Subject: kick-off, low-profile warehouse lifting robot

A regional health service is tendering for goods-to-person handling in its central supply depots. Pickers there walk up to 15 km a shift. We will offer a flat driverless robot that drives under a storage rack, lifts it and carries it to the picker. Plan for 300 robots a year.

The racks exist and stay as they are:
- 1,000 mm square outside, with four corner legs 900 mm apart inside, both ways
- underside 265 to 270 mm above the floor
- a code label under the middle; matching labels lie on the floor, one per 1,200 mm grid cell

What the robot must do:
- Carry 500 kg, rack included, with the centre of mass up to 1 m above the floor and up to 100 mm off the middle.
- Pass under a standing rack with at least 20 mm to spare, and stay inside its footprint when parked.
- Carry the rack with its feet at least 25 mm off the floor. Full lift in 4 s.
- Travel at 1.4 m/s laden.
- Turn on the spot inside one cell, also under a raised rack that keeps its heading. A quarter turn in 8 s.
- Keep driving on floors with humps and dips of 5 mm under any one wheel.
- Work 4 hours of mixed duty between charges, and charge without a person.

The depot's upper floor allows 750 kg for robot and loaded rack together.

People walk in the same aisles, so ISO 3691-4 applies. A laden emergency stop must not tip the robot or the rack, and no gap may shear a finger. Packs leak: liquid from above must stay out of the electrics. Depot technicians must be able to change a wheel or the battery without dismantling the lift.

We have our own machining, sheet-metal, welding and painting shops. Regular suppliers cover castings, forgings, extrusions, plastics and rubber, gears, heat treatment, plating, electronics and harnesses.

---

**What fits under the rack**

The lowest rack underside is at 265 mm. I put the top of the lifting pad at 240, which leaves 25. The body gets 22 mm of ground clearance, 20 under its rubber edges, so frame, lift and turntable share about 220 mm. A 70 mm stroke brings the pad to 310 and raises the highest rack by 40.

The legs stand 900 apart. I make the body 770 wide and 950 long, or 790 x 970 over the safety edges. With bowed ends and 160 mm corners it spins within 1,071 mm. The inner corners of the legs lie on a circle of 1,273, so it can turn under a raised rack.

The floor allows 750 kg, which leaves 250 for the robot. A welded steel frame is affordable at that. I estimate 150 to 170 kg and calculate with 170.

**Keeping both drive wheels down**

Two driven wheels on the centre line turn the robot on the spot, with casters at the corners. On a rigid frame a 5 mm dip can leave a drive wheel hanging. Springs above the drive wheels don't solve it: a laden stop needs about 2.9 kN on those wheels, while the empty robot weighs 1.7 kN, so such springs would lift it off its casters.

Instead, each side gets a rocker carrying one drive wheel and one front caster. It pivots 135 mm ahead of the wheel and 215 behind the caster. The frame stands on the two pivots and the rear casters, so wheel load grows with payload. The drive wheels get 350/485 x 215/350 = 44 % of the weight, or 2.9 kN. A stop at 1.4 m/s2 then needs a friction of 0.143/0.44 = 0.32, and 0.41 with the load 100 mm to the rear. A stop in reverse needs more, about 0.6 with that load, because it takes weight off these wheels. Reversing is held to 0.3 m/s, so a gentler stop must be set for it. The rocker moves 2 degrees each way to rubber buffers, enough for a hump of about 8 mm under the drive wheel.

Four supports under a stiff frame mean that a rear caster can lift on a twisted floor. With a centred load both pivots stay loaded, but with the load 100 mm to one side a drive wheel can be left with about 0.6 kN. That stays open: if the wheel slips, the rear casters need a tilting beam. With the load 100 mm to the rear, the other rear caster then carries about 3 kN. That is all a 300 kg caster may bear, and a hard stop in reverse adds to it, so the casters are rated for 500 kg.

The pivot is a 25 mm steel pin in two bronze bushes. The wheel runs 52 mm outside the rocker's middle and the caster 108 inside, so their tilting moments largely cancel (0.61 x 52 against 0.39 x 108).

Each 200 mm wheel sits on a 20:1 planetary wheel gearhead with a 750 W servo. At 3,000 rpm that gives 150 rpm and 1.57 m/s. Braking 670 kg at 1.4 m/s2 takes 940 N, or 47 Nm a wheel, against a peak of 100. The motors lie in line with the wheels and leave 204 mm free between them for the code cameras.

**Lifting from a flat box**

A scissor lift is the obvious flat mechanism. With 400 mm arms and pins 60 mm apart when shut, it starts at 8.6 degrees, and 5.3 kN of load asks for 35 kN of push. A single central screw would block the view of both labels. I use three 20 x 4 trapezoidal screws on a 400 mm circle, with three guide posts between them for side loads.

One toothed belt joins the screws, so they can't drift apart as three motors could. Payload and moving parts weigh 5.3 kN. At about 35 % efficiency that needs 5,300 x 0.004 / (2π x 0.35) = 9.6 Nm at the screws and about 1.0 Nm at the 400 W servo behind its 10:1 gearhead, which is rated 1.27. The belt pulls 9.6/0.024 = 400 N and is good for 1,200. At 20 mm/s the full stroke takes 3.5 s.

Ball screws would need half the torque, but they run backwards under load. The motor's brake would then hold the rack through the belt, and if the belt broke, the rack would drop. The trapezoidal screws lock themselves. That they hold a jolted load without the belt is to be tested, as is the wear of their bronze nuts.

On the lift frame, milled from 15 mm aluminium plate, sits a slewing ring with 144 outer teeth. A 24-tooth hardened pinion and a 40:1 gearhead turn it at 60 degrees a second. The peak of 240 Nm puts 40 Nm on the gearhead, its rating. The disc has a window in the middle, so one camera looks up at the rack's label and another down through the base plate.

**Fingers, feet and leaking packs**

The disc comes down into an opening in the cover. Its outer 40 mm are rubber, so it folds on a finger. A bellows closes the lift below it. The plate on top of the bellows keeps 25 mm from the edge of the opening, the finger gap of ISO 13854. Outside the bellows, a spun tray acts as a gutter, and two hoses drain it through the base plate. A flat aluminium guard covers each wheel arch down to 32 mm above the floor.

A safety scanner looks out of each end, and rubber safety edges run round both ends from wheel to wheel. The flanks have no scanner, so turns on the spot are held to 15 degrees a second. A flank then closes at 0.26 rad/s x 0.288 m = 75 mm/s at most.

**Making 300 a year**

The frame is laser-cut S355: a 6 mm base plate, 8 mm rails and 12 mm ribs, located by tabs and welded. A casting this size would need a large pattern and much machining. Welding distorts, so six seats for screws and guides are spot-faced in one set-up afterwards. Bearing housings, guide columns and wheel hubs are turned aluminium. Brackets are laser-cut and bent.

The cover is vacuum formed from ABS, which asks for 3 degrees of draft and a 12 mm edge radius. An injection mould almost a metre long makes no sense at this volume. The end walls curve in one direction only, so they are cut flat and bent hot. The six small light lenses are injection moulded.

**Power, leads and access**

The 51.2 V, 30 Ah battery lies across the rear. Two contacts in the rear panel charge it at a dock. Two dual servo drives use the rails as heat sinks. Leads run in a duct on each rail, with slack loops to the rockers and the lift. The disc carries no wiring.

Assembly goes from the bottom up: frame, rockers, drive units, wheels, screws and guides, belt, lift frame, ring, tray, disc, then electronics shelf, battery, walls, cover and wheel guards. A wheel comes off sideways after its guard's two screws and six bolts. With guards, cover, rear wall and strap off, the battery slides out rearward. A belt change is slow: disc and tray come off and the lift frame is drawn out, with its screws and posts still attached.

**Check against the memo**

- Under the rack: 25 mm to spare, met on a level floor. With a rear caster on a 5 mm hump about 20.5 are left, so the built height must be checked. Footprint: 970 in 1,000, met if it parks within 15 mm, to be tested. Spin: 1,071 in 1,200, met.
- Payload of 500 kg: met by motor, belt and screws on calculation. With the load 100 mm off, one screw carries 3.4 kN, or 4 N/mm2 in its nut. Not yet shown for the casters. On a twisted floor with the load to the rear, one rear caster carries 3 kN, and a hard stop in reverse adds 1.4 x 525/0.485 = 1.5 kN. That makes 4.5 of the 4.9 kN it is rated for, with little left for shocks; the gentler reverse stop would help here too. The casters may be no taller than 100 mm, as the battery above them has only 2 mm left under the tray; load test to come.
- Feet 25 mm clear: 40 on a level floor and about 34 at one corner with a drive wheel in a 5 mm dip, met. In an emergency stop with the load 100 mm ahead, the frame tips forward at about 0.7 m/s2 and lands on the rear buffers, and the front feet sink to about 26, or 23 with a front caster in such a dip: missed there. Taller rear buffers must limit the tilt; their height is to be worked out and the result measured. A 60 mm stroke would leave only 24, 16 and 13. The controller must hold ordinary braking to 0.5 m/s2, so that the frame stays down. The ring leaves no height for longer screws, so their nuts are 30 mm long, not 40. At full lift the turntable's servo is 2 mm under the tray.
- Tipping: the robot would go over its front casters at about (4,905 x 0.19 + 1,670 x 0.325)/525 = 2.8 m/s2, twice the stop. On the pad, the rack's load moves about 225 mm from the middle, inside the pad's 295. Met on calculation, to be tested.
- Speed: 1.57 m/s, met. Lift: 3.5 s, which leaves 0.5 of the 4 s for ramps, met. Quarter turn: 6 s plus ramps, met.
- Floor: 8 mm of hump within the rocker's travel, met with a centred load. With the load to one side, the grip of the lighter drive wheel stays open, as a hump or dip under any wheel can lift a rear caster. Grip on dusty concrete: to be tested.
- Floor load: about 670 kg, met; to be weighed.
- Four hours: 130 N of rolling drag at 0.8 m/s and 70 % efficiency is 150 W, plus 70 W of electronics. With 80 % of 1,536 Wh that gives 5.6 h without lifts, starts and turns. Over 4 h about 85 W are left for those, still to be worked out from the depot's duty. To be tested, as is docking on the charging contacts without a person.
- Finger gap: met at the cover's opening, with 25 mm at the bellows plate and a rubber rim. Met with the lift down, where the tray's steep slope also stays 25 mm from that plate; a tray floor 14 mm narrower would leave 21. Met at the sides of the wheels, where the 10 mm between tread and body could draw a finger in: each guard reaches 20 mm past the tread and stands at most 8 off the body. Not met under the guards, which end 32 mm above the floor: a finger down there can still be drawn in between the tread and the base plate, 11 to 15 mm apart. That risk remains until rubber lips on the base plate close the gap to the tread; they aren't in the model yet. Leaks: drained outside the bellows, to be tested.
- Wheel and battery access: met.
- ISO 3691-4: to be assessed. The unscanned flanks are the weakest point: if slow turns and edges don't satisfy it, side scanners must be added. It must also judge the 25 mm between pad and rack, which can crush a hand as the pad rises.

design.py (build123d, millimetres) builds the pieces and their assembly, and ends with product, the parts list, where each made piece names the folder of its shop programs. Its other words: bodies: what moves as one, the first standing still; joins: how the copies of a body hold; joints: a tree, each at 0 in the pose drawn; stops: copies that meet at the end of a range; couples: gears, screws, belts and cables; rolls: how it runs on the floor; cables: drawn only; order: each copy with the way it comes from, and how far; show: about six seconds of the product at work; along: threaded on before the wire is fixed; slings: cloth or cord fast to two bodies; carries: the load of its use; yearly: how many are made in a year; spec: the ratings, loads, sizes and flows of such a product; drives: what moves each axis; tools: tool points with their payload. Part 1 of 4:

FILE: design.py
"""Low-profile rack-lifting warehouse robot: two drive wheels, each on its own rocker, a three-screw lift and a turntable."""

import functools
import math

from build123d import *


UP = (Align.CENTER, Align.CENTER, Align.MIN)
DOWN = (Align.CENTER, Align.CENTER, Align.MAX)
CUT = Mode.SUBTRACT
SIDES = (1, -1)  # left, right
PITCH = {3: 0.5, 4: 0.7, 5: 0.8, 6: 1, 8: 1.25, 10: 1.5}
CLEAR = {3: 3.4, 4: 4.5, 5: 5.5, 6: 6.6, 8: 9}
SUNK = {5: 11.2, 8: 17.92}  # ISO 10642 heads
LEAD_IN = 0.5
EDGE_BREAK = 0.3  # on cut edges that a hand meets
FLOAT = 1  # play on the diameter where a piece is set to a welded or bent one


def polar(radius, angle, x=0, y=0):
    return (x + radius * math.cos(math.radians(angle)), y + radius * math.sin(math.radians(angle)))


def circle_of(radius, count, phase=0, x=0, y=0):
    return [polar(radius, phase + 360 * k / count, x, y) for k in range(count)]


def grid(half_x, half_y, x=0, y=0):
    return [(x + i * half_x, y + j * half_y) for i in (SIDES if half_x else (0,)) for j in (SIDES if half_y else (0,))]


# Shell: straight sides, bowed ends, round corners
LENGTH, WIDTH, END_R, CORNER_R = 950, 770, 1100, 160
BLEND = 5  # a short flat between corner and bow
END_X = LENGTH / 2 - END_R
END_ANGLE = math.degrees(math.asin((WIDTH / 2 - CORNER_R) / math.hypot(END_R - CORNER_R, BLEND)) - math.atan2(BLEND, END_R - CORNER_R))
CORNER = polar(BLEND, END_ANGLE + 90, *polar(END_R - CORNER_R, END_ANGLE, END_X))
BASE_Z, BASE_T = 22, 6
FLOOR = BASE_Z + BASE_T
SKIRT_T, SKIRT_TOP, BOND = 4, 129, 0.1
BAND_T, BAND_TOP, BAND_END = 4, 192, 62
WALL = SKIRT_T + BOND + BAND_T
PANEL_Z, PANEL_RAMP = 54, (19, 40)  # the skirt dips for the end panel between these angles of the corner
COVER_T, COVER_Z, COVER_TOP, COVER_LAP = 4, 165, 230, 2.5
COVER_DRAFT, COVER_EDGE = 3, 12  # draft and edge radius for thermoforming
BROW_Z, BROW_HALF, BROW_FOOT = 185, 133, 170
COVER_SCREWS, DIMPLE_D, DIMPLE_DEPTH, DIMPLE_BEND = grid(385, 255), 20, 5, 5
REST_T, REST_REACH, REST_FINGER, REST_GAP, REST_X, REST_ANGLE = 10, 38, 14, 0.6, 110, 5
ARCH_R, DISC_GAP = 110, 3
LAMP_Z, LAMP_X, LAMP_ANGLE = 147, 180, 8
LENS_L, LENS_H, LENS_NOSE, LENS_WALL, LENS_FLANGE, LENS_BOSS, LENS_SCREW = 90, 10, BAND_T + 1, 2, (120, 20), 11, 53
LIGHT_BOARD, BOARD_T, LIGHT_PLUG = (116, 18), 1.6, 40
EYE_Z, EYE = 107, (76, 26)
SCAN_Z, SCAN_H, SCAN_ANGLE = FLOOR + 50.5, 14, 13.4  # the scanners' slots, dark on dark, run the length of each bow
CLIP_W, CLIP_H, CLIP_FOOT, CLIP_T, CLIP_SCREW, CLIP_X, CLIP_ANGLE = 30, 28, 32, 2, 22, (125, 270), 5.3
BUTTON_Z, BUTTON_D, PANEL_ANGLES = 140, 22, (7, 3, 0, -3, -7)  # 22 mm panel holes at the rear: stop, charge socket, key, start, brake release
STOP_CORNER = 72  # the second stop button sits in the front left corner
CHARGE_Y, CHARGE_Z, CHARGE_WINDOW = 150, SCAN_Z - SCAN_H / 2 - 10, (56, 24)  # a contact on each side of the rear scanner, under its beam
EDGE_OUT, EDGE_H, EDGE_END = 10, 8, 90  # the safety edges run round the base plate's rim from wheel to wheel
EDGE_IN, EDGE_LIP, EDGE_LEAD = SKIRT_T, 18, polar(CORNER_R - 14, -60, CORNER[0], -CORNER[1])  # the steel rim stands back behind the skirt

# Turntable
LIP_D, DISC_D, DISC_T, DISC_Z, DISC_TURN = 670, 590, 10, 222, 16
DISC_TOP = DISC_Z + DISC_T
LIP_T, LIP_SEAT, LIP_SINK, HEAD_SINK = 4, 550, 4.3, 0.3  # the rim is rubber, so that it folds on a finger as the disc comes down
PAD_BORE, PAD_T = 344, 4
PLATE_T, PLATE_SCREWS, WINDOW_D = 4, circle_of(140, 6), 175
PAD_TOP = DISC_TOP + PLATE_T + PAD_T
PANE_D, PANE_T, GASKET_T, GASKET_SQUEEZE = 198, 3, 3, 1
BEZEL_T, BEZEL_DEPTH, BEZEL_FLOOR, BEZEL_HOLE, BEZEL_BEND = 1.5, 20, 110, 70, 4
SEAT_D, SEAT_DEPTH, DISC_BORE = PANE_D + 0.5, BEZEL_T + GASKET_T - GASKET_SQUEEZE + PANE_T, 184

# A bellows closes the lift all round, from a plate under the disc to a fixed tray. Outside it the tray is a gutter with two drains
TRAY_T, TRAY_Z, TRAY_BEND, TRAY_BORE, TRAY_FLOOR, TRAY_MOUTH, TRAY_D, TRAY_GAP = 2, 196, 4, 512, 672, 684, 704, 4
TRAY_RISE, TRAY_X = COVER_TOP - COVER_T - 1 - TRAY_T - TRAY_Z, 88
FINGER = 25  # ISO 13854: left free between the bellows' plate and the edge of the cover's opening
BELLOWS_PLATE_D, BELLOWS_PLATE_T, BELLOWS_STANDOFF, BELLOWS_SCREWS, MESH_GAP, ACCESS_D = LIP_D + 2 * (DISC_GAP - FINGER), 2, 20, circle_of(230, 6), 3.5, 12
BELLOWS_BORE, BELLOWS_D, BELLOWS_FOLDS, BELLOWS_FOOT, BELLOWS_HEM = 608, 636, 4, (8, 4), 1  # its solid foot is the gutter's raised inner rim
DRAIN_D, DRAIN_BORE, DRAIN_FLANGE, DRAIN_L, DRAIN_BARB = 10, 7, (13, 0.8), 18, 6  # the barb passes the tray's hole and stretches the hose by 1
HOSE_D, HOSE_BORE, HOSE_BEND, HOSE_KNEES = 12, 9, 40, (165, 85)
DRAINS, DRAIN_OUTLETS = [polar(319.5, side * 104.5) for side in SIDES], grid(0, 326, -130)

# Wheels
WHEEL_D, WHEEL_W, HUB_D, HUB_WEB, HUB_DISH, HUB_RIM, HUB_HOLLOW, HUB_PILOT = 200, 50, 176, 10, 104, 164, 158, 40
HUB_LAND = (185, 42)  # a raised band round the rim keys the tread sideways and keeps it thin and stiff
ANCHOR_D, ANCHOR_DEPTH, ANCHORS, ANCHOR_ROW = 6, 4, 18, 10  # the tread fills holes in that band, in two rows, which key it against the torque
WHEEL_BOLTS, WHEEL_TURN = circle_of(40, 6), 43
AXLE_Z, WHEEL_Y = WHEEL_D / 2, (WIDTH - WHEEL_W) / 2
GUARD_T, GUARD_GAP, GUARD_NUT = 2, 12, 16  # gap: from the wall clips that hold the guard, bridged by sleeves through the walls
GUARD_EDGE, GUARD_SCREWS = [(137, -68), (137, -30), (125, 40), (75, 120)], grid(CLIP_X[0], 0, 0, FLOOR + GUARD_NUT - AXLE_Z)

# Welded frame
RAIL_T, RAIL_Y, RAIL_TOP, RAIL_FRONT, RAIL_HOLE = 8, 280, 174, 272, 124
RAIL_IN, RAIL_OUT = RAIL_Y - RAIL_T / 2, RAIL_Y + RAIL_T / 2
RAIL_TAIL, RAIL_HORN = (-410, 150), (400, 60)  # the ends, as x and height; the horn backs the rocker's front stop
RAIL_WINDOW = ((76, 64), (212, 90))  # size and middle
GROMMET, GROMMET_D = (-255, 82), 16
EYE_D, RAIL_EYE, LUG_EYE = 18, (-385, 130), 116  # four lifting eyes, for shackles
TAB, TAB_PLAY, ROOT_GAP, RAIL_TABS, RIB_TABS = 30, 0.5, 0.1, (-230, 200), (-110, 110)
RIB_T, RIB_H, RIB_X = 12, 30, (-50, 150, 250)
DEEP_RIB_X, DEEP_RIB_H, DEEP_RIB_END, DEEP_RIB_SLOPE = -150, 50, 24, (205, 238)
LUG_Y, LUG_R, LUG_TOP = 336, 26, 136
DECK_T, DECK_BEND, DECK_FLANGE = 6, 8, 30
REAR_DECK_X, REAR_DECK_W, FRONT_DECK_W, FRONT_DECK_IN = -325, 160, 110, 142
WHEEL_NOTCH, FLOOR_EYE, SPARE_HOLE = (84, 331), 80, 7

# Casters and rockers
CASTER_X, CASTER_Y, CASTER_H, CASTER_D, CASTER_TRAIL, CASTER_HOLE = 350, 200, 100, 75, 25, 150
CASTERS, CASTER_BOLTS, CASTER_PLATE = grid(CASTER_X, CASTER_Y), grid(30, 40), (80, 100, 8)  # top plate of EN 12532
WELD_PILOT = 10.5  # DIN 929 M8
DECK_TOP = CASTER_H + DECK_T
PIVOT_X, PIVOT_Z, ROCK, HARD_STOP = 135, 70, 2, 2.25  # the buffers are met at ROCK, heel or toe meets the base plate at HARD_STOP
ARM_T, ARM_Y, ARM_HALF, ARM_HEEL = 12, 308, 60, -75
ARM_IN = ARM_Y - ARM_T / 2
BOSS_D, BOSS_COLLAR, BOSS_L = 44, 49, 40
BOSS_Y = ARM_Y - BOSS_L / 2
PIN_D, PIN_PLAY, PIN_L, PIN_SLOT = 25, 0.05, 74, (5, 5, 4)  # slot: start, width, depth
KEEPER, KEEPER_SCREWS = (52, 20, 4), grid(17, 0)
KEEPER_Z = PIVOT_Z + PIN_D / 2 - PIN_SLOT[2] + KEEPER[1] / 2 + 0.1
BUSH_D, BUSH_TIGHT, BUSH_L, BUSH_FLANGE, BUSH_COLLAR = 30, 0.07, 15, 36, 2.5
BUSH_BORE = PIN_D + 0.05  # closes to the pin's nominal size when the bush is pressed in
SHIM_D, SHIM_T = 35, 1.4  # DIN 988: a pack on each side of the boss is chosen to the welded fork
BUFFER_D, BUFFER_H, BUFFER_X = 30, 15, (365, -100)
BUFFERS = [(x, side * ARM_Y) for x in BUFFER_X for side in SIDES]

# Gearheads and servos
GEAR_Y = ARM_Y + ARM_T / 2
GEAR_FLANGE, GEAR_FLANGE_T, GEAR_PILOT, GEAR_BACK, GEAR_BOLTS = 120, 10, 106, 62, circle_of(70, 4, 45)
GEAR_FACE = WHEEL_Y - GEAR_Y
BIG_SERVO = dict(square=80, corners=104, flange=10, pilot=70, circle=90, screw=6, shaft=19, reach=35, length=150, collar=44, pinch=(5, 13.5, 6, 16), plug=10)  # 80 frame
SMALL_SERVO = dict(square=60, corners=82, flange=8, pilot=50, circle=70, screw=5, shaft=14, reach=30, length=125, collar=34, pinch=(4, 10.5, 5, 12), plug=8)  # 60 frame
PINCH_Z, COLLAR_L, PLUG_L = 11, 18, 8  # pinch: a gearhead's clamp screw as size, offset, seat and length
JUNCTION = (24, 10, 35, 75)  # width, height, and its two ends behind the servo's face
ANGLE_BOLTS, ANGLE_PILOT, ANGLE_FACE, ANGLE_SHAFT, ANGLE_COLLAR = circle_of(35, 4, 45), 50, 50, 16, 4
LIFT_REACH, TURN_REACH = 30, 36  # output face to the end of the shaft
LIFT_DROP, TURN_DROP = 72, 85  # output face to motor axis, one and two planetary stages
KEY_W, KEY_L, KEY_SINK, KEY_RISE = 5, 18, 3, 2.3  # DIN 6885
ANGLE_KEY = 19

# Lift
STROKE, LIFT_R, SCREW_D, SCREW_LEAD, JOURNAL = 70, 200, 20, 4, 15
SCREWS, GUIDES = circle_of(LIFT_R, 3), circle_of(LIFT_R, 3, 60)
FRAME_Z, FRAME_T, FRAME_R, FRAME_BORE, FRAME_CORNER, FRAME_NOSE, FRAME_NOSE_R = 179, 15, 246, 210, 50, 42, 30
FRAME_TOP = FRAME_Z + FRAME_T
FOOT_D, FOOT_T, FOOT_BOLTS, FOOT_SPIGOT, SPIGOT_D, SPIGOT_L = 84, 8, circle_of(36, 4, 45), 11, 44.5, 4
STAND_W, STAND_T, STAND_SPOT = 88 - 2 * ROOT_GAP, 8, 1  # six welded seats between the ribs, spot-faced into one plane after welding
FOOT_Z = FLOOR + STAND_T - STAND_SPOT
HOUSING_D, HOUSING_H, HOUSING_LEDGE, HOUSING_BORE = 48, 24, -2, 29
THRUST_D, THRUST_W, CIRCLIP = 35, 11, (37, 1.6)  # bearing 7202; groove of DIN 472
THRUST_Z = FOOT_Z + HOUSING_LEDGE
PULLEY_W, PULLEY_TEETH, PULLEY_D, SPACER_D, SPACER_L = 20, 30, 46.5, 21, 5  # AT5
PULLEY_Z = THRUST_Z + 2 * THRUST_W + SPACER_L
BELT_W, BELT_T = 16, 1.5
BELT_Z = PULLEY_Z + PULLEY_W / 2
NUT_Z, NUT_D, NUT_L, NUT_FLANGE, NUT_BOLTS = 93, 36, 30, (58, 10), circle_of(23.5, 4, 45)  # short, as the ring limits the screw's height
CARRIER_Z = NUT_Z + NUT_FLANGE[1]
CARRIER_D, CARRIER_H, CARRIER_BORE, CARRIER_SPIGOT, CARRIER_THREAD = 60, FRAME_Z - CARRIER_Z, 24, 30, 14
COLUMN_D, COLUMN_ROOM = 45, 37
COLUMN_H = FRAME_Z - BUSH_COLLAR - FOOT_Z
POST_Z, POST_PLAY, POST_SPIGOT, POST_THREAD = 34, 0.1, (18, 5.5), 18
STOP_D, STOP_T = 32, 4  # a washer under each post is the lift's upper stop; its screw is reached from below
COLUMN_LEDGE = POST_Z + STROKE + BUSH_COLLAR - FOOT_Z
POST_RECESS, SCREW_RECESS, CARRIER_HOLE = (26, 9), (12, 7), 6 + FLOAT
IDLER_D, IDLER_LIP, IDLER_BEARING, IDLER_FOOT, IDLER_TIGHT = 50, 1.5, (12, 28, 8), 16, 0.02  # bearing 6001 in an N7 seat; the roller hangs on its lip
IDLER_Z = BELT_Z - IDLER_BEARING[2]
IDLERS = [(231, 44), (72, 97), (-72, 97), (-72, -97)]
LIFT_DRIVE, LIFT_FACE = (246, 97), 90
BRACKET_T, BRACKET_BEND, BRACKET_LEG, BRACKET_TOE, BRACKET_X, BRACKET_SCREWS = 6, 8, 163, 271, (165, 239, 282), grid(14, 29, 194, 229)
JACK = (BRACKET_LEG, 50)  # a bolt in the rib pushes the bracket forward, to tension the belt
LIMIT_X, LIMIT_W, LIMIT_T, LIMIT_EARLY, LIMIT_SLOT, LIMIT_SCREWS = 137, 48, 3, 1.5, 5, grid(0, 16, 116)
LIMIT_Z = (NUT_Z + LIMIT_EARLY, NUT_Z + STROKE - LIMIT_EARLY)  # the lower edge of the front lift nut passes each switch just before the stop
SENSOR_D, SENSOR_L, SENSOR_GAP = 12, 50, 1.5

# Slewing ring and its drive
MODULE, RING_TEETH, PINION_TEETH, BACKLASH = 3, 144, 24, 0.15
RING_H, RING_RACE, RING_BORE, RING_BALL = 25, 372, 318, 12
RING_STEP = DISC_Z - RING_H - FRAME_TOP
RING_BOLTS, RING_DOWELS = circle_of(200, 12, 15), circle_of(200, 2)
SEAT_BOLTS, SEAT_DOWELS, DOWEL_D, DOWEL_SLIP = circle_of(171, 12, 15), circle_of(171, 2, 90), 8, 8.1
DOWEL_DEPTH, DOWEL_TRAVEL = 8, 2  # two dowels are pressed into each race: one meets a hole, the other a radial slot that takes up their spacing
TURN_ANGLE = -18
MESH = MODULE * (RING_TEETH + PINION_TEETH) / 2
TURN_DRIVE = polar(MESH, TURN_ANGLE)
PINION_W, PINION_HUB, PINION_RECESS = 22, (30, 15), (22, 4.5)
HOME, HOME_GAP = polar(125, -30), 2

# Electrics
BRIDGE_T, BRIDGE_Z, BRIDGE_LEG, BRIDGE_TOE, BRIDGE_W, BRIDGE_SCREWS = 4, 140, 60, 92, 56, grid(81, 16)
CAMERA_EARS = [(36, 12), (-36, -12)]  # each camera uses one diagonal of its four holes
SHELF_T, SHELF_Z, SHELF_X, SHELF_HALF, SHELF_LIP, SHELF_EAR = 3, 148, (215, 290, 405, 432), 299, 22, 273
SHELF_TOP = SHELF_Z + SHELF_T
SHELF_SCREWS, SHELF_LEGS = grid(15, RAIL_Y, 245), grid(0, 132, 407)
EYE_X, EYE_TAB, EYE_SCREWS = 440, 90, grid(22.5, 0)
SCANNER, SCANNER_NOSE, SCANNER_BODY, SCANNER_PLUG = (103, 107, 80), 44, 38, (15, 50, 28)  # the size of a SICK nanoScan3; nose: ahead of its axis
SCANNER_X = (390, 418)  # front, behind the depth camera, and rear: they see 78 and 84 degrees to each side
SCANNER_SCREWS, SCANNER_THREAD, SCANNER_ROOM = grid(22, 0, 0, 20), 7.5, (5, 80)  # M5 in each side; room behind it and to each side in the rear deck
CLEAT_L, CLEAT_H, CLEAT_FOOT, CLEAT_T, CLEAT_SCREWS = 64, 30, 25, 3, grid(10, 0, 0, 16)  # a scanner's two brackets
COMPUTER, COMPUTER_H, COMPUTER_SCREWS = (347, 135), 40, grid(35, 68)
RELAY, RELAY_H, RELAY_STRIP, RELAY_SOCKET, RELAY_SCREWS = (364, -4), 40, 31, 22, grid(48, 0)
BOARD, BOARD_SIZE, BOARD_SCREWS, STANDOFF_L = (347, -130), (100, 150), grid(45, 70), 10
BOARD_Z = SHELF_Z + STANDOFF_L
EDGE_PLUGS = {"supply": -54, "bus": -35, "home": 25, "low": 40, "high": 55}  # along the board's rear edge, facing out
TOP_PLUGS = {"right lamps": (40, -54), "charger": (40, -32), "left lamps": (40, 5), "precharge": (40, 28), "computer": (40, 52), "relay": (0, 66)}
ANTENNAS = grid(0, 245, 320)
DRIVE_X, DRIVE_Z, DRIVE_SIZE, DRIVE_SCREWS = -165, 104, (150, 100, 35), grid(69, 40)
DUCT_SIZE, DUCT_SCREWS = (150, 50, 18), grid(55, 0)
BATTERY_X, BATTERY, BATTERY_PAD, BATTERY_PADS, MIDDLE_PAD_X = -340, (170, 484, 83), (120, 60, 5), grid(0, CASTER_Y, REAR_DECK_X), -310
BATTERY_Z = DECK_TOP + BATTERY_PAD[2]
BATTERY_TOP = BATTERY_Z + BATTERY[2]
OUTLET_X, OUTLET_Y, OUTLET = -308, 216, (50, 40, 20)  # plug boxes on the battery's lid, outside the tray
STRAP_X, STRAP_T, STRAP_W, STRAP_TOE = -365, 3, 20, 271
STRAP_SCREWS, STRAP_PADS, STRAP_PAD, PAD_SQUEEZE = grid(0, 262, STRAP_X), grid(0, 200, STRAP_X), (18, 60, 6), 2
STRAP_GROOVE, STRAP_LEG = STRAP_T + STRAP_PAD[2] - PAD_SQUEEZE, BATTERY[1] / 2 + STRAP_PAD[2] - PAD_SQUEEZE
GEAR_SCREWS, CONVERTER_SCREWS, CONTACTOR_H, FUSE_H, BLOCK_H, PRECHARGE_H = grid(35, 0), grid(0, 62), 62, 34, 40, 30
FUSE, CONTACTORS, PRECHARGE = (-352, 312), grid(0, 317, -268), (-180, 317)  # outside the rails, open from above with the cover off
BLOCK, CONVERTER, CHOPPER, CHOPPER_H = (-204, 150), (-204, -140), (-204, 88), 50
DOCK_X, DOCK_T, DOCK_SIZE = -429, 20, (56, SCAN_Z - SCAN_H / 2 - FLOOR)
DOCK_SCREWS, DOCK_RECESS, DOCK_FOOT = grid(17, 0, 0, 9), (12, 15), FLOOR - CHARGE_Z
CONTACT, CONTACT_SINK, SLEEVE_D = (44, 16, 5), 2, 10
TIE_D, TIE_T, TIE_W, TIE_REACH = 12, 1.5, 12, 13  # cable clamps
TIE_POSTS, TIE_ON_RAIL = [(165, -53), (120, 60)], (185, 135)


# ---------------------------------------------------------------- sketches that several pieces use

@functools.cache
def plan(inset=0):
    """The body's outline, seen from above."""
    with BuildSketch() as sketch:
        with BuildLine():
            bow = ThreePointArc(*[polar(END_R - inset, k * END_ANGLE, END_X) for k in (-1, 0, 1)])
            corner = CenterArc(CORNER, CORNER_R - inset, END_ANGLE, 90 - END_ANGLE)
            blend = Line(bow @ 1, corner @ 0)
            mirror([corner, blend], Plane.XZ)
            mirror(about=Plane.YZ)
            mirror(Line(corner @ 1, (-CORNER[0], WIDTH / 2 - inset)), Plane.XZ)
        make_face()
    return sketch.sketch


def outline(points, plane=Plane.XY, radius=0):
    with BuildSketch(plane) as sketch:
        with BuildLine():
            Polyline(*points, close=True)
        make_face()
        if radius:
            fillet(sketch.vertices(), radius)
    return sketch.sketch


def lathe(points):
    """A half section through (radius, z), to revolve about Z."""
    return outline(points, Plane.XZ)


def folded(plane, points, thickness, radius):
    """The section of a bent sheet whose middle runs through the points."""
    with BuildSketch(plane) as sketch:
        with BuildLine():
            FilletPolyline(*points, radius=radius + thickness / 2)
        trace(line_width=thickness)
    return sketch.sketch


def circles(points, diameter, plane=Plane.XY):
    with BuildSketch(plane) as sketch:
        with Locations(*points):
            Circle(diameter / 2)
    return sketch.sketch


def rounded(size, radius, plane=Plane.XY, points=((0, 0),)):
    with BuildSketch(plane) as sketch:
        with Locations(*points):
            RectangleRounded(size[0], size[1], radius)
    return sketch.sketch


def level(z):
    return Plane.XY.offset(z)


def through(points, diameter, plane=Plane.XY):
    extrude(circles(points, diameter, plane), LENGTH, both=True, mode=CUT)


def drill_depth(size, depth):
    return depth + 3 * PITCH[size]


def blind_thread(places, size, depth):
    """Tapped holes down the -Z of each place, with the core drill's run-out and point."""
    core, bottom = (size - PITCH[size]) / 2, drill_depth(size, depth)
    with BuildPart(mode=Mode.PRIVATE) as hole:
        revolve(lathe([(0, 0), (size / 2, 0), (size / 2, -depth), (core, -depth), (core, -bottom), (0, -bottom - 0.6 * core)]), Axis.Z)
    add([place * hole.part for place in places], mode=CUT)


def countersunk(points, z, size, sink=0):
    with Locations(*[(x, y, z) for x, y in points]):
        CounterSinkHole(CLEAR[size] / 2, SUNK[size] / 2 + sink, counter_sink_angle=90)


def keyseat(radius, z):
    """The seat of a key on the +X side of a shaft."""
    with BuildSketch(Plane.YZ.offset(radius - KEY_SINK)) as sketch:
        with Locations((0, z)):
            SlotOverall(KEY_L, KEY_W, rotation=90)
    return sketch.sketch


def dowel_slot(point):
    """It points at the turntable's axis."""
    with BuildSketch() as sketch:
        with Locations(point):
            SlotCenterToCenter(DOWEL_TRAVEL, DOWEL_SLIP, rotation=math.degrees(math.atan2(point[1], point[0])))
    return sketch.sketch


def dowel_seats(slot, hole):
    extrude(dowel_slot(slot), LENGTH, both=True, mode=CUT)
    through([hole], DOWEL_SLIP)


def keyed_bore(diameter):
    with BuildSketch() as sketch:
        Circle(diameter / 2)
        Rectangle(diameter / 2 + KEY_RISE, KEY_W, align=(Align.MIN, Align.CENTER))
    return sketch.sketch


def gear(teeth, plane):
    """Involute teeth of 20 degrees, one of them on +X."""
    pitch, pressure = MODULE * teeth / 2, math.radians(20)
    base, tip, root = pitch * math.cos(pressure), pitch + MODULE, pitch - 1.25 * MODULE
    involute = lambda angle: math.tan(angle) - angle
    half = lambda r: math.degrees((math.pi * MODULE / 2 - BACKLASH) / (2 * pitch) + involute(pressure) - involute(math.acos(min(base / r, 1))))
    start = max(base, root)
    with BuildSketch(plane) as sketch:
        with BuildLine():
            for k in range(teeth):
                middle = 360 * k / teeth
                for side in SIDES:
                    flank = lambda r: polar(r, middle + side * half(r))
                    ThreePointArc(flank(start), flank((start + tip) / 2), flank(tip))
                    if start > root:
                        Line(flank(root), flank(start))
                Line(polar(tip, middle - half(tip)), polar(tip, middle + half(tip)))
                Line(polar(root, middle + half(root)), polar(root, middle + 360 / teeth - half(root)))
        make_face()
    return sketch.sketch


def facing(origin, way, up=(0, 0, 1)):
    """A plane whose Z points that way and whose Y is up."""
    return Plane(origin, Vector(up).cross(Vector(way)), way)


def on_bow(angle, z, inset=WALL):
    """A plane on the bowed front wall, facing outward."""
    return facing((*polar(END_R - inset, angle, END_X), z), (*polar(1, angle), 0))


def on_corner(angle, z, inset):
    return facing((*polar(CORNER_R - inset, angle, *CORNER), z), (*polar(1, angle), 0))


def on_side(x, side, z, inset=WALL):
    return facing((x, side * (WIDTH / 2 - inset), z), (0, side, 0))


def seated(half_width):
    """Where a flat face of that half width meets the inside of the bow."""
    return WALL + half_width ** 2 / (2 * (END_R - WALL))


ENDS = (Location(), Rot(0, 0, 180))  # front, rear
SIDE_LAMPS = [on_side(LAMP_X, side, LAMP_Z) for side in SIDES]
NOSE_LAMPS = [on_bow(side * LAMP_ANGLE, LAMP_Z, seated(LENS_FLANGE[0] / 2)) for side in SIDES]
LAMPS = [plane.location for plane in SIDE_LAMPS + NOSE_LAMPS] + [ENDS[1] * plane.location for plane in SIDE_LAMPS]
CLIPS = [end * plane.location for end in ENDS for side in SIDES
         for plane in [*(on_side(x, side, FLOOR) for x in CLIP_X), on_bow(side * CLIP_ANGLE, FLOOR, seated(CLIP_W / 2))]]
CLIP_SCREWS = [tuple((clip * Pos(0, 0, -CLIP_SCREW)).position)[:2] for clip in CLIPS]
SCANNERS = [end * Pos(x, 0, FLOOR) for end, x in zip(ENDS, SCANNER_X)]
SCANNER_SIDES = [facing((0, side * SCANNER[1] / 2, 0), (0, side, 0)).location for side in SIDES]
SCANNER_BRACKETS = [scanner * side for scanner in SCANNERS for side in SCANNER_SIDES]
DOCKS = [facing((DOCK_X, side * CHARGE_Y, CHARGE_Z), (-1, 0, 0)).location for side in SIDES]
SCANNER_FEET, DOCK_FEET = ([tuple((place * Pos(x, 0, z)).position)[:2] for place in places for x, z in points] for places, points in ((SCANNER_BRACKETS, CLEAT_SCREWS), (DOCKS, DOCK_SCREWS)))
BUTTONS = [on_bow(angle, BUTTON_Z, WALL - BAND_T) for angle in PANEL_ANGLES]
FRONT_STOP = on_corner(STOP_CORNER, LAMP_Z, WALL - BAND_T)
RESTS = [end * plane.location * Rot(0, 90, 0) * Pos(0, 0, -REST_T / 2) for end in ENDS for side in SIDES
         for plane in (on_side(REST_X, side, 0, 0), on_bow(side * REST_ANGLE, 0, 0))]


def moved(points, x, y, turn=0):
    return [polar(math.hypot(u, v), math.degrees(math.atan2(v, u)) + turn, x, y) for u, v in points]


FOOT_SCREWS = [point for centre in SCREWS + GUIDES for point in moved(FOOT_BOLTS, *centre)]
CARRIER_SCREWS = [point for centre in SCREWS for point in moved(NUT_BOLTS, *centre)]
POWER_SCREWS = [point for centre in [FUSE, *CONTACTORS, PRECHARGE, BLOCK, CHOPPER] for point in moved(GEAR_SCREWS, *centre)] + moved(CONVERTER_SCREWS, *CONVERTER)
BASE_HOLES = {
    CASTER_HOLE: CASTERS,
    FLOOR_EYE: [(0, 0)],
    SPIGOT_D + 2 * FLOAT: SCREWS + GUIDES,
    HOSE_D + FLOAT: DRAIN_OUTLETS,
    SPARE_HOLE: FOOT_SCREWS + [EDGE_LEAD] + moved([EDGE_LEAD], 0, 0, 180),
}
BASE_THREADS = {
    4: POWER_SCREWS,
    5: BRIDGE_SCREWS + LIMIT_SCREWS + SHELF_LEGS + TIE_POSTS + CLIP_SCREWS + SCANNER_FEET + DOCK_FEET,
    6: IDLERS + BRACKET_SCREWS,
    8: BUFFERS,
}
RAIL_THREADS, LUG_THREADS = moved(DRIVE_SCREWS, DRIVE_X, DRIVE_Z) + [TIE_ON_RAIL], moved(KEEPER_SCREWS, 0, KEEPER_Z)
RAIL_EDGE_THREADS = [(x, RAIL_TOP) for x, _ in DUCT_SCREWS + grid(TRAY_X, 0)] + [(x, SHELF_Z) for x, y in SHELF_SCREWS if y > 0]
RAIL_THREAD_L, TRAY_SCREWS = 11, grid(TRAY_X, RAIL_Y)
DECK_BOLTS = [point for side in SIDES for point in moved(CASTER_BOLTS, -CASTER_X - REAR_DECK_X, side * CASTER_Y)]
REAR_POSTS, FRONT_POSTS = ([point for point in COVER_SCREWS if point[0] * way > 0] for way in (-1, 1))
SHELF_NUTS = moved(COMPUTER_SCREWS, *COMPUTER) + moved(RELAY_SCREWS, *RELAY)


# ---------------------------------------------------------------- shell

def dimple(inset):
    """The half section of a screw's dimple in the cover, inset below the cover's top."""
    top, shift = COVER_TOP - inset, inset * math.tan(math.radians(22.5))
    floor, mouth = DIMPLE_D / 2 + shift, DIMPLE_D / 2 + DIMPLE_DEPTH + shift
    with BuildSketch(Plane.XZ) as sketch:
        add(outline([(0, top - DIMPLE_DEPTH), (floor, top - DIMPLE_DEPTH), (mouth, top), (mouth + 4, top), (mouth + 4, top + 1), (0, top + 1)]))
        for reach, radius in ((floor, DIMPLE_BEND + inset), (mouth, DIMPLE_BEND + COVER_T - inset)):
            fillet(sketch.vertices().filter_by_position(Axis.X, reach - 0.01, reach + 0.01), radius)
    return sketch.sketch


def cover_body(inset, bottom=COVER_Z):
    """The cover as a solid, shrunk by inset."""
    with BuildPart() as body:
        rim = inset - COVER_LAP - (COVER_Z - bottom) * math.tan(math.radians(COVER_DRAFT))
        extrude(level(bottom) * plan(rim), COVER_TOP - inset - bottom, taper=COVER_DRAFT)
        fillet(body.edges().group_by(Axis.Z)[-1], COVER_EDGE - inset)
        with Locations(*COVER_SCREWS):
            add(revolve(dimple(inset), Axis.Z, mode=Mode.PRIVATE), mode=CUT)
    return body.part


def wheel_arches():
    through([(0, AXLE_Z)], 2 * ARCH_R, Plane.XZ)


def make_top_cover():
    with BuildPart() as cover:
        add(cover_body(0))
        add(cover_body(COVER_T, COVER_Z - 1), mode=CUT)
        wheel_arches()
        brow = [(-BROW_FOOT, COVER_Z), (-BROW_HALF, BROW_Z), (BROW_HALF, BROW_Z), (BROW_FOOT, COVER_Z)]
        extrude(outline(brow, Plane.YZ), LENGTH, both=True, mode=CUT)
        through([(0, 0)], LIP_D + 2 * DISC_GAP)
        through(COVER_SCREWS, CLEAR[6])
    return cover.part


def make_cover_rest():
    """Cemented under the cover: it stands over the band's top edge and backs it with a finger. X runs inward from the body's outline."""
    ledge, top, knee, finger = BAND_TOP + REST_GAP, COVER_TOP - COVER_T, COVER_TOP - COVER_EDGE - 1, WALL + 1
    face = lambda z: (COVER_T - COVER_LAP + REST_GAP + (z - COVER_Z) * math.tan(math.radians(COVER_DRAFT)), z)
    with BuildPart() as rest:
        extrude(outline([face(ledge), (finger, ledge), (finger, ledge - 6), (finger + 4, ledge - REST_FINGER), (finger + 11, ledge - REST_FINGER),
                         (REST_REACH, top), (COVER_EDGE + 2, top), face(knee)]), REST_T)
    return rest.part


def wall(inset, thickness, top):
    """One end's wall, from wheel to wheel."""
    with BuildPart() as strip:
        with BuildSketch(level(FLOOR)):
            add(plan(inset))
            add(plan(inset + thickness), mode=CUT)
            with Locations((BAND_END, 0)):
                Rectangle(LENGTH, LENGTH, align=(Align.MIN, Align.CENTER), mode=Mode.INTERSECT)
        extrude(amount=top - FLOOR)
        through([(CLIP_X[0], FLOOR + GUARD_NUT)], SLEEVE_D + FLOAT, Plane.XZ)
        wheel_arches()
    return strip.part


def make_skirt():
    low, high = PANEL_RAMP
    sector = outline([CORNER, polar(2 * CORNER_R, -high, *CORNER), polar(2 * CORNER_R, low, *CORNER)], level(PANEL_Z))
    ramp = Solid.extrude_linear_with_rotation(sector.face(), (*CORNER, PANEL_Z), (0, 0, SKIRT_TOP - PANEL_Z), high - low)
    with BuildPart() as skirt:
        add(wall(0, SKIRT_T, SKIRT_TOP))
        with Locations((LENGTH / 2, 0, PANEL_Z)):
            Box(CORNER_R, 2 * CORNER[1], SKIRT_TOP, align=UP, mode=CUT)
        add([ramp, ramp.mirror(Plane.XZ)], mode=CUT)
    return skirt.part


def band(lamps, windows, window, buttons):
    with BuildPart() as strip:
        add(wall(SKIRT_T + BOND, BAND_T, BAND_TOP))
        for plane in lamps:
            extrude(rounded((LENS_L + 0.8, LENS_H + 0.6), 3, plane), 3 * BAND_T, both=True, mode=CUT)
        for plane in windows:
            extrude(rounded(window, 5, plane), 3 * BAND_T, both=True, mode=CUT)
        extrude(outline([(END_X, 0), *[polar(2 * END_R, side * SCAN_ANGLE, END_X) for side in SIDES[::-1]]], level(SCAN_Z)), SCAN_H / 2, both=True, mode=CUT)
        for plane in buttons:
            with Locations(plane):
                Cylinder(BUTTON_D / 2 + 0.2, 6 * BAND_T, mode=CUT)
    return strip.part


def make_front_band():
    return band(SIDE_LAMPS + NOSE_LAMPS, [on_bow(0, EYE_Z)], EYE, [FRONT_STOP])


def make_rear_band():
    angle = math.degrees(math.asin(CHARGE_Y / END_R))
    return band(SIDE_LAMPS, [on_bow(side * angle, PANEL_Z + CHARGE_WINDOW[1] / 2) for side in SIDES], CHARGE_WINDOW, BUTTONS)


def make_wall_clip():
    with BuildPart() as clip:
        middle = [(CLIP_H, -CLIP_T / 2), (CLIP_T / 2, -CLIP_T / 2), (CLIP_T / 2, -CLIP_FOOT)]
        extrude(folded(Plane.YZ, middle, CLIP_T, CLIP_T), CLIP_W / 2, both=True)
        through([(0, -CLIP_SCREW)], CLEAR[6], Plane.XZ)
        through([(0, GUARD_NUT)], 6.4)
    return clip.part


def make_wheel_guard():
    """Stands outside the wheel and laps the edge of its arch; it comes off before the wheel."""
    with BuildPart() as guard:
        extrude(outline(GUARD_EDGE + [(-x, y) for x, y in GUARD_EDGE[::-1]], radius=10), GUARD_T)
        chamfer(guard.faces().sort_by(Axis.Z)[-1].edges(), EDGE_BREAK)
        through(GUARD_SCREWS, 5 + FLOAT)
    return guard.part


def make_light_lens():
    with BuildPart() as lens:
        extrude(rounded(LENS_FLANGE, 3, level(-LENS_WALL)), LENS_WALL, taper=2)
        extrude(rounded((LENS_L, LENS_H), 3), LENS_NOSE, taper=2)
        fillet(lens.edges().group_by(Axis.Z)[-1], LENS_WALL + 0.5)
        extrude(rounded((LENS_L - 2 * LENS_WALL, LENS_H - 2 * LENS_WALL), 1.5, level(-LENS_WALL)), LENS_NOSE, taper=2, mode=CUT)
        fillet(lens.edges().filter_by_position(Axis.Z, LENS_NOSE - LENS_WALL - 0.1, LENS_NOSE - LENS_WALL + 0.1).filter_by(Plane.XY), 0.5)
        with Locations(*[(x, y, -LENS_BOSS) for x, y in grid(LENS_SCREW, 0)]):
            Cone(2.9, 3.1, LENS_BOSS - LENS_WALL, align=UP)
            fillet(lens.edges(Select.LAST).filter_by(GeomType.CIRCLE).group_by(Axis.Z)[-1], 0.5)
            Cone(1.28, 1.18, LENS_BOSS - LENS_WALL + 0.5, align=UP, mode=CUT)
    return lens.part


def make_light_board():
    with BuildPart() as board:
        extrude(rounded(LIGHT_BOARD, 2), BOARD_T)
        through(grid(LENS_SCREW, 0), 3.2)
    return board.part


# ---------------------------------------------------------------- frame and rockers

def make_base_plate():
    with BuildPart() as plate:
        with BuildSketch():
            add(plan(EDGE_IN))
            with Locations(*grid(0, WIDTH / 2)):
                RectangleRounded(2 * WHEEL_NOTCH[0], WIDTH - 2 * WHEEL_NOTCH[1], 6, mode=CUT)
            with Locations(*[(x, side * RAIL_Y) for x in RAIL_TABS for side in SIDES], *grid(0, LUG_Y, PIVOT_X)):
                Rectangle(TAB + TAB_PLAY, RAIL_T + TAB_PLAY, mode=CUT)
            with Locations(*[(x, y) for x in (*RIB_X, DEEP_RIB_X) for y in RIB_TABS]):
                Rectangle(RIB_T + TAB_PLAY, TAB + TAB_PLAY, mode=CUT)
        extrude(amount=BASE_T)
        for diameter, points in [*BASE_HOLES.items(), *BASE_THREADS.items()]:
            through(points, diameter)
        chamfer(plate.faces().sort_by(Axis.Z)[0].edges(), EDGE_BREAK)
    return plate.part


def tabs(places):
    """Tabs that locate an upright plate in the base plate's slots."""
    with BuildSketch() as sketch:
        with Locations(*[(x, FLOOR) for x in places]):
            Rectangle(TAB, BASE_T - 1, align=(Align.CENTER, Align.MAX))
    return sketch.sketch


def make_rail():
    (tail, tail_top), (horn, horn_top) = RAIL_TAIL, RAIL_HORN
    step, slope = REAR_DECK_X + REAR_DECK_W / 2, SHELF_X[0] - (RAIL_TOP - SHELF_Z)
    with BuildPart() as rail:
        with BuildSketch():
            add(outline([(tail, FLOOR), (horn, FLOOR), (horn, horn_top), (RAIL_FRONT + 8, PIVOT_Z + 18), (RAIL_FRONT, PIVOT_Z + 26), (RAIL_FRONT, SHELF_Z), (SHELF_X[0], SHELF_Z),
                         (slope, RAIL_TOP), (step, RAIL_TOP), (step - RAIL_TOP + tail_top, tail_top), (tail, tail_top)]))
            add(tabs(RAIL_TABS))
            add(rounded(RAIL_WINDOW[0], 20, points=RAIL_WINDOW[1:]), mode=CUT)
        extrude(amount=RAIL_T)
        through([(0, AXLE_Z)], RAIL_HOLE)
        through([(PIVOT_X, PIVOT_Z)], PIN_D)
        through([RAIL_EYE], EYE_D)
        through([GROMMET], GROMMET_D)
        through(RAIL_THREADS, 5)
        blind_thread([Pos(x, y, RAIL_T / 2) * Rot(-90, 0, 0) for x, y in RAIL_EDGE_THREADS], 5, RAIL_THREAD_L)
    return rail.part


def make_rib():
    with BuildPart() as rib:
        with BuildSketch():
            with Locations((0, FLOOR)):
                Rectangle(2 * (RAIL_IN - ROOT_GAP), RIB_H, align=(Align.CENTER, Align.MIN))
            add(tabs(RIB_TABS))
        extrude(amount=RIB_T)
        through([JACK], 6)
    return rib.part


def make_deep_rib():
    """Behind the two rear screws: with it no screw leans more than 0.4 mrad under the load. Its ends pass under the servo drives."""
    end, (start, foot) = RAIL_IN - ROOT_GAP, DEEP_RIB_SLOPE
    half = [(end, FLOOR), (end, FLOOR + DEEP_RIB_END), (foot, FLOOR + DEEP_RIB_END), (start, FLOOR + DEEP_RIB_H)]
    with BuildPart() as rib:
        with BuildSketch():
            add(outline(half + [(-x, y) for x, y in half[::-1]]))
            add(tabs(RIB_TABS))
        extrude(amount=RIB_T)
    return rib.part


def seat_blank():
    with BuildPart() as blank:
        with BuildSketch():
            RegularPolygon(STAND_W / 2, 8, major_radius=False, rotation=22.5)
        extrude(amount=STAND_T)
        through([(0, 0)], SPIGOT_D + 0.1)
    return blank.part


def make_lift_seat():
    with BuildPart() as seat:
        add(seat_blank())
        extrude(circles([(0, 0)], FOOT_D + FLOAT, level(STAND_T)), -STAND_SPOT, mode=CUT)
        through(FOOT_BOLTS, 6)
    return seat.part


def make_pivot_lug():
    with BuildPart() as lug:
        with BuildSketch():
            with Locations((0, LUG_TOP - LUG_R)):
                Circle(LUG_R)
                Rectangle(2 * LUG_R, LUG_TOP - LUG_R - FLOOR, align=(Align.CENTER, Align.MAX))
            add(tabs([0]))
        extrude(amount=RAIL_T)
        through([(0, PIVOT_Z)], PIN_D)
        through([(0, LUG_EYE)], EYE_D)
        through(LUG_THREADS, 6)
    return lug.part


def deck_section(width, rear_edge):
    """The front flange stands up; the rear one ends at that height."""
    x = (width - DECK_T) / 2
    return folded(Plane.XZ, [(-x, rear_edge), (-x, DECK_T / 2), (x, DECK_T / 2), (x, DECK_FLANGE)], DECK_T, DECK_BEND)


def make_rear_deck():
    """Its rear flange points down, so that the battery slides out over it; the rear scanner stands in its notch."""
    notch = SCANNER[0] - SCANNER_NOSE + SCANNER_ROOM[0] - SCANNER_X[1] - REAR_DECK_X
    with BuildPart() as deck:
        extrude(deck_section(REAR_DECK_W, DECK_T - DECK_FLANGE), RAIL_IN - ROOT_GAP, both=True)
        through(DECK_BOLTS, 8)
        through(moved(REAR_POSTS + STRAP_SCREWS, -REAR_DECK_X, 0), 5)
        extrude(rounded((REAR_DECK_W, 2 * SCANNER_ROOM[1]), 10, points=[(notch - REAR_DECK_W / 2, 0)]), DECK_FLANGE, both=True, mode=CUT)
    return deck.part


def make_front_deck():
    """A short channel that carries one front caster; its +Y end is welded to the rocker arm."""
    with BuildPart() as deck:
        extrude(Pos(0, FRONT_DECK_IN - CASTER_Y) * deck_section(FRONT_DECK_W, DECK_FLANGE), ARM_IN - ROOT_GAP - FRONT_DECK_IN, dir=(0, 1, 0))
        through(CASTER_BOLTS, WELD_PILOT)
    return deck.part


def swing(x, angle):
    """How far the arm sinks at x when it rocks by that angle."""
    return round(abs(x - PIVOT_X) * math.tan(math.radians(angle)), 1)


def make_rocker_arm():
    low, high, nose, brow = AXLE_Z - ARM_HALF, AXLE_Z + ARM_HALF, CASTER_X + FRONT_DECK_W / 2, CASTER_H + DECK_FLANGE + 6
    (front, rear), reach = BUFFER_X, BUFFER_D / 2
    front_pad, rear_pad = (FLOOR + BUFFER_H + swing(x, ROCK) for x in (front + reach, rear - reach))
    toe, heel = (FLOOR + swing(x, HARD_STOP) for x in (nose - 2, ARM_HEEL))
    with BuildPart() as arm:
        with BuildSketch():
            add(outline([(rear - reach - 3, rear_pad), (rear + reach + 3, rear_pad), (ARM_HEEL - 1, heel), (PIVOT_X + 40, low), (front - reach - 15, front_pad),
                         (front + reach + 4, front_pad), (front + reach + 8, toe), (nose, toe), (nose, brow), (PIVOT_X, brow), (ARM_HALF + 10, high),
                         (-ARM_HALF - 4, high), (-ARM_HALF - 8, AXLE_Z), (rear - reach - 3, rear_pad + 22)], radius=2))
            add(rounded((80, 30), 14, points=[(230, 88)]), mode=CUT)
            add(rounded((80, 24), 10, points=[(340, 76)]), mode=CUT)
        extrude(amount=ARM_T)
        through([(0, AXLE_Z)], GEAR_PILOT)
        through(moved(GEAR_BOLTS, 0, AXLE_Z), 8)
        through([(PIVOT_X, PIVOT_Z)], BOSS_D + TAB_PLAY)
    return arm.part


def make_pivot_boss():
    bore, collar, c = BUSH_D / 2, ARM_IN - BOSS_Y, LEAD_IN
    with BuildPart() as boss:
        revolve(lathe([(bore + c, 0), (BOSS_COLLAR / 2 - c, 0), (BOSS_COLLAR / 2, c), (BOSS_COLLAR / 2, collar), (BOSS_D / 2, collar), (BOSS_D / 2, BOSS_L - c),
                       (BOSS_D / 2 - c, BOSS_L), (bore + c, BOSS_L), (bore, BOSS_L - c), (bore, c)]), Axis.Z)
    return boss.part


def make_flanged_bush():
    bore, outer, c = BUSH_BORE / 2, (BUSH_D + BUSH_TIGHT) / 2, LEAD_IN
    with BuildPart() as bush:
        revolve(lathe([(bore + c, -BUSH_COLLAR), (BUSH_FLANGE / 2, -BUSH_COLLAR), (BUSH_FLANGE / 2, 0), (outer, 0), (outer, BUSH_L - 2 * c), (outer - c, BUSH_L),
                       (bore + c, BUSH_L), (bore, BUSH_L - c), (bore, c - BUSH_COLLAR)]), Axis.Z)
    return bush.part


def make_pivot_pin():
    start, width, depth = PIN_SLOT
    with BuildPart() as pin:
        Cylinder((PIN_D - PIN_PLAY) / 2, PIN_L, align=UP)
        chamfer(pin.edges().filter_by(GeomType.CIRCLE), 1)
        with Locations((0, PIN_D / 2 - depth, start)):
            Box(PIN_D, PIN_D, width, align=(Align.CENTER, Align.MIN, Align.MIN), mode=CUT)
    return pin.part


def make_keeper_plate():
    with BuildPart() as keeper:
        extrude(rounded(KEEPER, 3), KEEPER[2])
        through(KEEPER_SCREWS, CLEAR[6])
    return keeper.part


ANCHOR_PLACES = [Rot(0, 0, 360 * k / ANCHORS) * Pos(HUB_LAND[0] / 2, 0, ANCHOR_ROW * (-1) ** k) * Rot(0, 90, 0) for k in range(ANCHORS)]


def anchors():
    """The drilled holes in the hub's rim, as solids."""
    with BuildPart() as holes:
        with BuildPart(mode=Mode.PRIVATE) as hole:
            revolve(lathe([(0, 1), (ANCHOR_D / 2, 1), (ANCHOR_D / 2, -ANCHOR_DEPTH), (0, -ANCHOR_DEPTH - 0.3 * ANCHOR_D)]), Axis.Z)
        add([place * hole.part for place in ANCHOR_PLACES])
    return holes.part


def make_wheel_hub():
    bore, rim, half, c = HUB_PILOT / 2, HUB_D / 2, WHEEL_W / 2, LEAD_IN
    land, edge = HUB_LAND[0] / 2, HUB_LAND[1] / 2
    with BuildPart() as hub:
        revolve(lathe([(bore + c, 0), (HUB_HOLLOW / 2 - 3, 0), (HUB_HOLLOW / 2, -3), (HUB_HOLLOW / 2, c - half), (HUB_HOLLOW / 2 + c, -half), (rim, -half), (rim, -edge),
                       (land, -edge), (land, edge), (rim, edge), (rim, half), (HUB_RIM / 2, half), (HUB_DISH / 2, HUB_WEB), (bore + c, HUB_WEB), (bore, HUB_WEB - c), (bore, c)]), Axis.Z)
        through(WHEEL_BOLTS, CLEAR[8])
        add(anchors(), mode=CUT)
    return hub.part


def make_wheel_tread():
    """Polyurethane of 92 Shore A, moulded on to the hub's knurled and drilled rim, then cut true to the pilot bore."""
    with BuildPart() as tread:
        Cylinder(WHEEL_D / 2, WHEEL_W)
        fillet(tread.edges().filter_by(GeomType.CIRCLE), 4)
        through([(0, 0)], HUB_D)
        Cylinder(HUB_LAND[0] / 2, HUB_LAND[1], mode=CUT)
        add(anchors())
    return tread.part


# ---------------------------------------------------------------- lift

def make_bearing_housing():
    seat, bore, groove, c = THRUST_D / 2, HOUSING_BORE / 2, HOUSING_LEDGE + 2 * THRUST_W, LEAD_IN
    with BuildPart() as housing:
        revolve(lathe([(bore + c, -FOOT_SPIGOT), (SPIGOT_D / 2 - c, -FOOT_SPIGOT), (SPIGOT_D / 2, c - FOOT_SPIGOT), (SPIGOT_D / 2, 0), (FOOT_D / 2 - c, 0), (FOOT_D / 2, c),
                       (FOOT_D / 2, FOOT_T - c), (FOOT_D / 2 - c, FOOT_T), (HOUSING_D / 2, FOOT_T), (HOUSING_D / 2, HOUSING_H - c), (HOUSING_D / 2 - c, HOUSING_H),
                       (seat + c, HOUSING_H), (seat, HOUSING_H - c), (seat, HOUSING_LEDGE), (bore, HOUSING_LEDGE), (bore, c - FOOT_SPIGOT)]), Axis.Z)
        extrude(circles([(0, 0)], CIRCLIP[0], level(groove)), CIRCLIP[1], mode=CUT)
        through(FOOT_BOLTS, CLEAR[6])
    return housing.part


def make_nut_carrier():
    seat, depth, outer, spigot, c = NUT_D / 2, NUT_L - NUT_FLANGE[1] + 1, CARRIER_D / 2, (CARRIER_SPIGOT - FLOAT) / 2, LEAD_IN
    top = CARRIER_H + SPIGOT_L
    with BuildPart() as carrier:
        revolve(lathe([(seat + c, 0), (outer - c, 0), (outer, c), (outer, CARRIER_H - c), (outer - c, CARRIER_H), (spigot, CARRIER_H), (spigot, top - c), (spigot - c, top),
                       (CARRIER_BORE / 2, top), (CARRIER_BORE / 2, depth), (seat, depth), (seat, c)]), Axis.Z)
        blind_thread([Pos(x, y, CARRIER_H) for x, y in NUT_BOLTS] + [Pos(x, y) * Rot(180, 0, 0) for x, y in NUT_BOLTS], 6, CARRIER_THREAD)
    return carrier.part

def make_guide_column():
    seat, room, c = BUSH_D / 2, COLUMN_ROOM / 2, LEAD_IN
    with BuildPart() as column:
        revolve(lathe([(room + c, -FOOT_SPIGOT), (SPIGOT_D / 2 - c, -FOOT_SPIGOT), (SPIGOT_D / 2, c - FOOT_SPIGOT), (SPIGOT_D / 2, 0), (FOOT_D / 2, 0), (FOOT_D / 2, FOOT_T - c),
                       (FOOT_D / 2 - c, FOOT_T), (COLUMN_D / 2, FOOT_T), (COLUMN_D / 2, COLUMN_H - c), (COLUMN_D / 2 - c, COLUMN_H), (seat + c, COLUMN_H), (seat, COLUMN_H - c),
                       (seat, COLUMN_LEDGE + c), (seat + c, COLUMN_LEDGE), (room, COLUMN_LEDGE), (room, c - FOOT_SPIGOT)]), Axis.Z)
        through(FOOT_BOLTS, CLEAR[6])
    return column.part


def make_guide_post():
    shank, spigot, c = (PIN_D - POST_PLAY) / 2, (POST_SPIGOT[0] - FLOAT) / 2, LEAD_IN
    shoulder = FRAME_Z - POST_Z
    top = shoulder + POST_SPIGOT[1]
    with BuildPart() as post:
        revolve(lathe([(0, 0), (shank - 2 * c, 0), (shank, 2 * c), (shank, shoulder - c), (shank - c, shoulder), (spigot, shoulder),
                       (spigot, top - c), (spigot - c, top), (0, top)]), Axis.Z)
        blind_thread([Pos(0, 0, top), Rot(180, 0, 0)], 8, POST_THREAD)
    return post.part


def make_stop_washer():
    return annulus(STOP_D, CLEAR[8], STOP_T)


def make_idler_post():
    journal, seat, foot, c = IDLER_BEARING[0] / 2, IDLER_Z - FLOOR, IDLER_FOOT / 2, LEAD_IN
    top = seat + 2 * IDLER_BEARING[2] - 0.3
    with BuildPart() as post:
        revolve(lathe([(0, 0), (foot, 0), (foot, seat - 1), (foot - 1, seat), (journal, seat), (journal, top - c), (journal - c, top), (0, top)]), Axis.Z)
        through([(0, 0)], CLEAR[6])
    return post.part


def make_idler_roller():
    seat, outer, width, c = (IDLER_BEARING[1] - IDLER_TIGHT) / 2, IDLER_D / 2, 2 * IDLER_BEARING[2], LEAD_IN
    with BuildPart() as roller:
        revolve(lathe([(seat + c, -IDLER_LIP), (outer - c, -IDLER_LIP), (outer, c - IDLER_LIP), (outer, width + IDLER_LIP - c), (outer - c, width + IDLER_LIP),
                       (seat - IDLER_LIP, width + IDLER_LIP), (seat - IDLER_LIP, width), (seat, width), (seat, c - IDLER_LIP)]), Axis.Z)
    return roller.part


def make_motor_bracket():
    (x, y), (heel, waist, front), t = LIFT_DRIVE, BRACKET_X, BRACKET_T
    with BuildPart() as bracket:
        middle = [(y - 34, LIFT_FACE - t / 2), (BRACKET_LEG, LIFT_FACE - t / 2), (BRACKET_LEG, FLOOR + t / 2), (BRACKET_TOE, FLOOR + t / 2)]
        extrude(folded(Plane.YZ.offset(heel), middle, t, BRACKET_BEND), front - heel)
        with Locations((waist, BRACKET_LEG - t, FLOOR + RIB_H + 4)):
            Box(front, BRACKET_TOE, LIFT_FACE, align=(Align.MIN, Align.MIN, Align.MAX), mode=CUT)
        extrude(outline([(heel, y - 34), (2 * x - front, y - 34), (2 * x - front, y + 10), (heel, y + 45)], level(LIFT_FACE - t)), t, dir=(0, 0, 1), mode=CUT)
        through([LIFT_DRIVE], ANGLE_PILOT + TAB_PLAY)
        through(moved(ANGLE_BOLTS, x, y), CLEAR[5])
        with BuildSketch(level(FLOOR)):  # slots, to tension the belt
            with Locations(*BRACKET_SCREWS):
                SlotCenterToCenter(8, CLEAR[6])
        extrude(amount=t, mode=CUT)
    return bracket.part


def make_limit_bracket():
    x, t = LIMIT_X - LIMIT_T / 2, LIMIT_T
    with BuildPart() as bracket:
        extrude(folded(Plane.XZ, [(x, LIMIT_Z[1] + 15), (x, FLOOR + t / 2), (LIMIT_SCREWS[0][0] - 9, FLOOR + t / 2)], t, t), LIMIT_W / 2, both=True)
        through(LIMIT_SCREWS, CLEAR[5])
        with BuildSketch(Plane.YZ.offset(LIMIT_X)):  # slots, to set the switching points
            with Locations(*[(0, z) for z in LIMIT_Z]):
                SlotCenterToCenter(LIMIT_SLOT, SENSOR_D + 0.5, rotation=90)
        extrude(amount=-t, mode=CUT)
    return bracket.part


def frame_plan():
    """A hexagon with a nose for the turn drive."""
    nose = [(TURN_DRIVE[0] + FRAME_NOSE, TURN_DRIVE[1] + y) for y in (-FRAME_NOSE, 16)]
    with BuildSketch() as sketch:
        add(outline(circle_of(FRAME_R, 6)[1:] + nose))
        fillet(sketch.vertices().sort_by(Axis.X)[:5], FRAME_CORNER)
        fillet(sketch.vertices().group_by(Axis.X)[-1], FRAME_NOSE_R)
    return sketch.sketch


def make_lift_frame():
    with BuildPart() as frame:
        extrude(frame_plan(), FRAME_T)
        through([(0, 0)], FRAME_BORE)
        through(SCREWS, CARRIER_SPIGOT)
        through([TURN_DRIVE], ANGLE_PILOT)
        through(SEAT_BOLTS, 8)
        through(BELLOWS_SCREWS, 5)
        dowel_seats(*SEAT_DOWELS)
        through([HOME], SENSOR_D + 0.5)
        for points, hole, (recess, depth) in ((GUIDES, POST_SPIGOT[0], POST_RECESS), (CARRIER_SCREWS, CARRIER_HOLE, SCREW_RECESS), (moved(ANGLE_BOLTS, *TURN_DRIVE), CLEAR[5], SCREW_RECESS)):
            with Locations(*[(x, y, FRAME_T) for x, y in points]):
                CounterBoreHole(hole / 2, recess / 2, depth)
    return frame.part


# ---------------------------------------------------------------- turntable

def make_pinion():
    (hub, length), (recess, depth), c = PINION_HUB, PINION_RECESS, LEAD_IN
    with BuildPart() as pinion:
        revolve(lathe([(0, 0), (hub / 2 - c, 0), (hub / 2, c), (hub / 2, length), (0, length)]), Axis.Z)
        extrude(gear(PINION_TEETH, level(length)), PINION_W)
        extrude(keyed_bore(ANGLE_SHAFT), length + PINION_W, mode=CUT)
        extrude(circles([(0, 0)], recess, level(length + PINION_W)), -depth, mode=CUT)
        Cone(ANGLE_SHAFT / 2 + c, ANGLE_SHAFT / 2 - c, 2 * c, align=UP, mode=CUT)
    return pinion.part


TARGET = [HOME]  # the screw that the home switch sees when the disc stands at its zero


def make_load_disc():
    with BuildPart() as disc:
        revolve(stack((DISC_D, 0, DISC_T - LIP_SINK), (LIP_SEAT, DISC_T - LIP_SINK, DISC_T)), Axis.Z)
        with Locations((0, 0, DISC_T)):
            CounterBoreHole(DISC_BORE / 2, SEAT_D / 2, SEAT_DEPTH)
        countersunk(RING_BOLTS, DISC_T, 8, HEAD_SINK)
        dowel_seats(*RING_DOWELS)
        through(PLATE_SCREWS, 5)
        through(TARGET, 6)
    return disc.part


def annulus(outer, inner, thickness):
    with BuildPart() as ring:
        with BuildSketch():
            Circle(outer / 2)
            Circle(inner / 2, mode=CUT)
        extrude(amount=thickness)
    return ring.part


def make_ring_pad():
    return annulus(DISC_D, PAD_BORE, PAD_T)


def make_disc_lip():
    return annulus(LIP_D, LIP_SEAT + 0.5, LIP_T)


def make_window_gasket():
    return annulus(PANE_D - 1, WINDOW_D + 4, GASKET_T)


def make_pad_plate():
    """Carries the ring pad and holds the window; it lifts off to uncover the disc's screws."""
    with BuildPart() as plate:
        add(annulus(DISC_D, WINDOW_D, PLATE_T))
        chamfer(plate.edges().filter_by(GeomType.CIRCLE), EDGE_BREAK)
        countersunk(PLATE_SCREWS, PLATE_T, 5)
    return plate.part
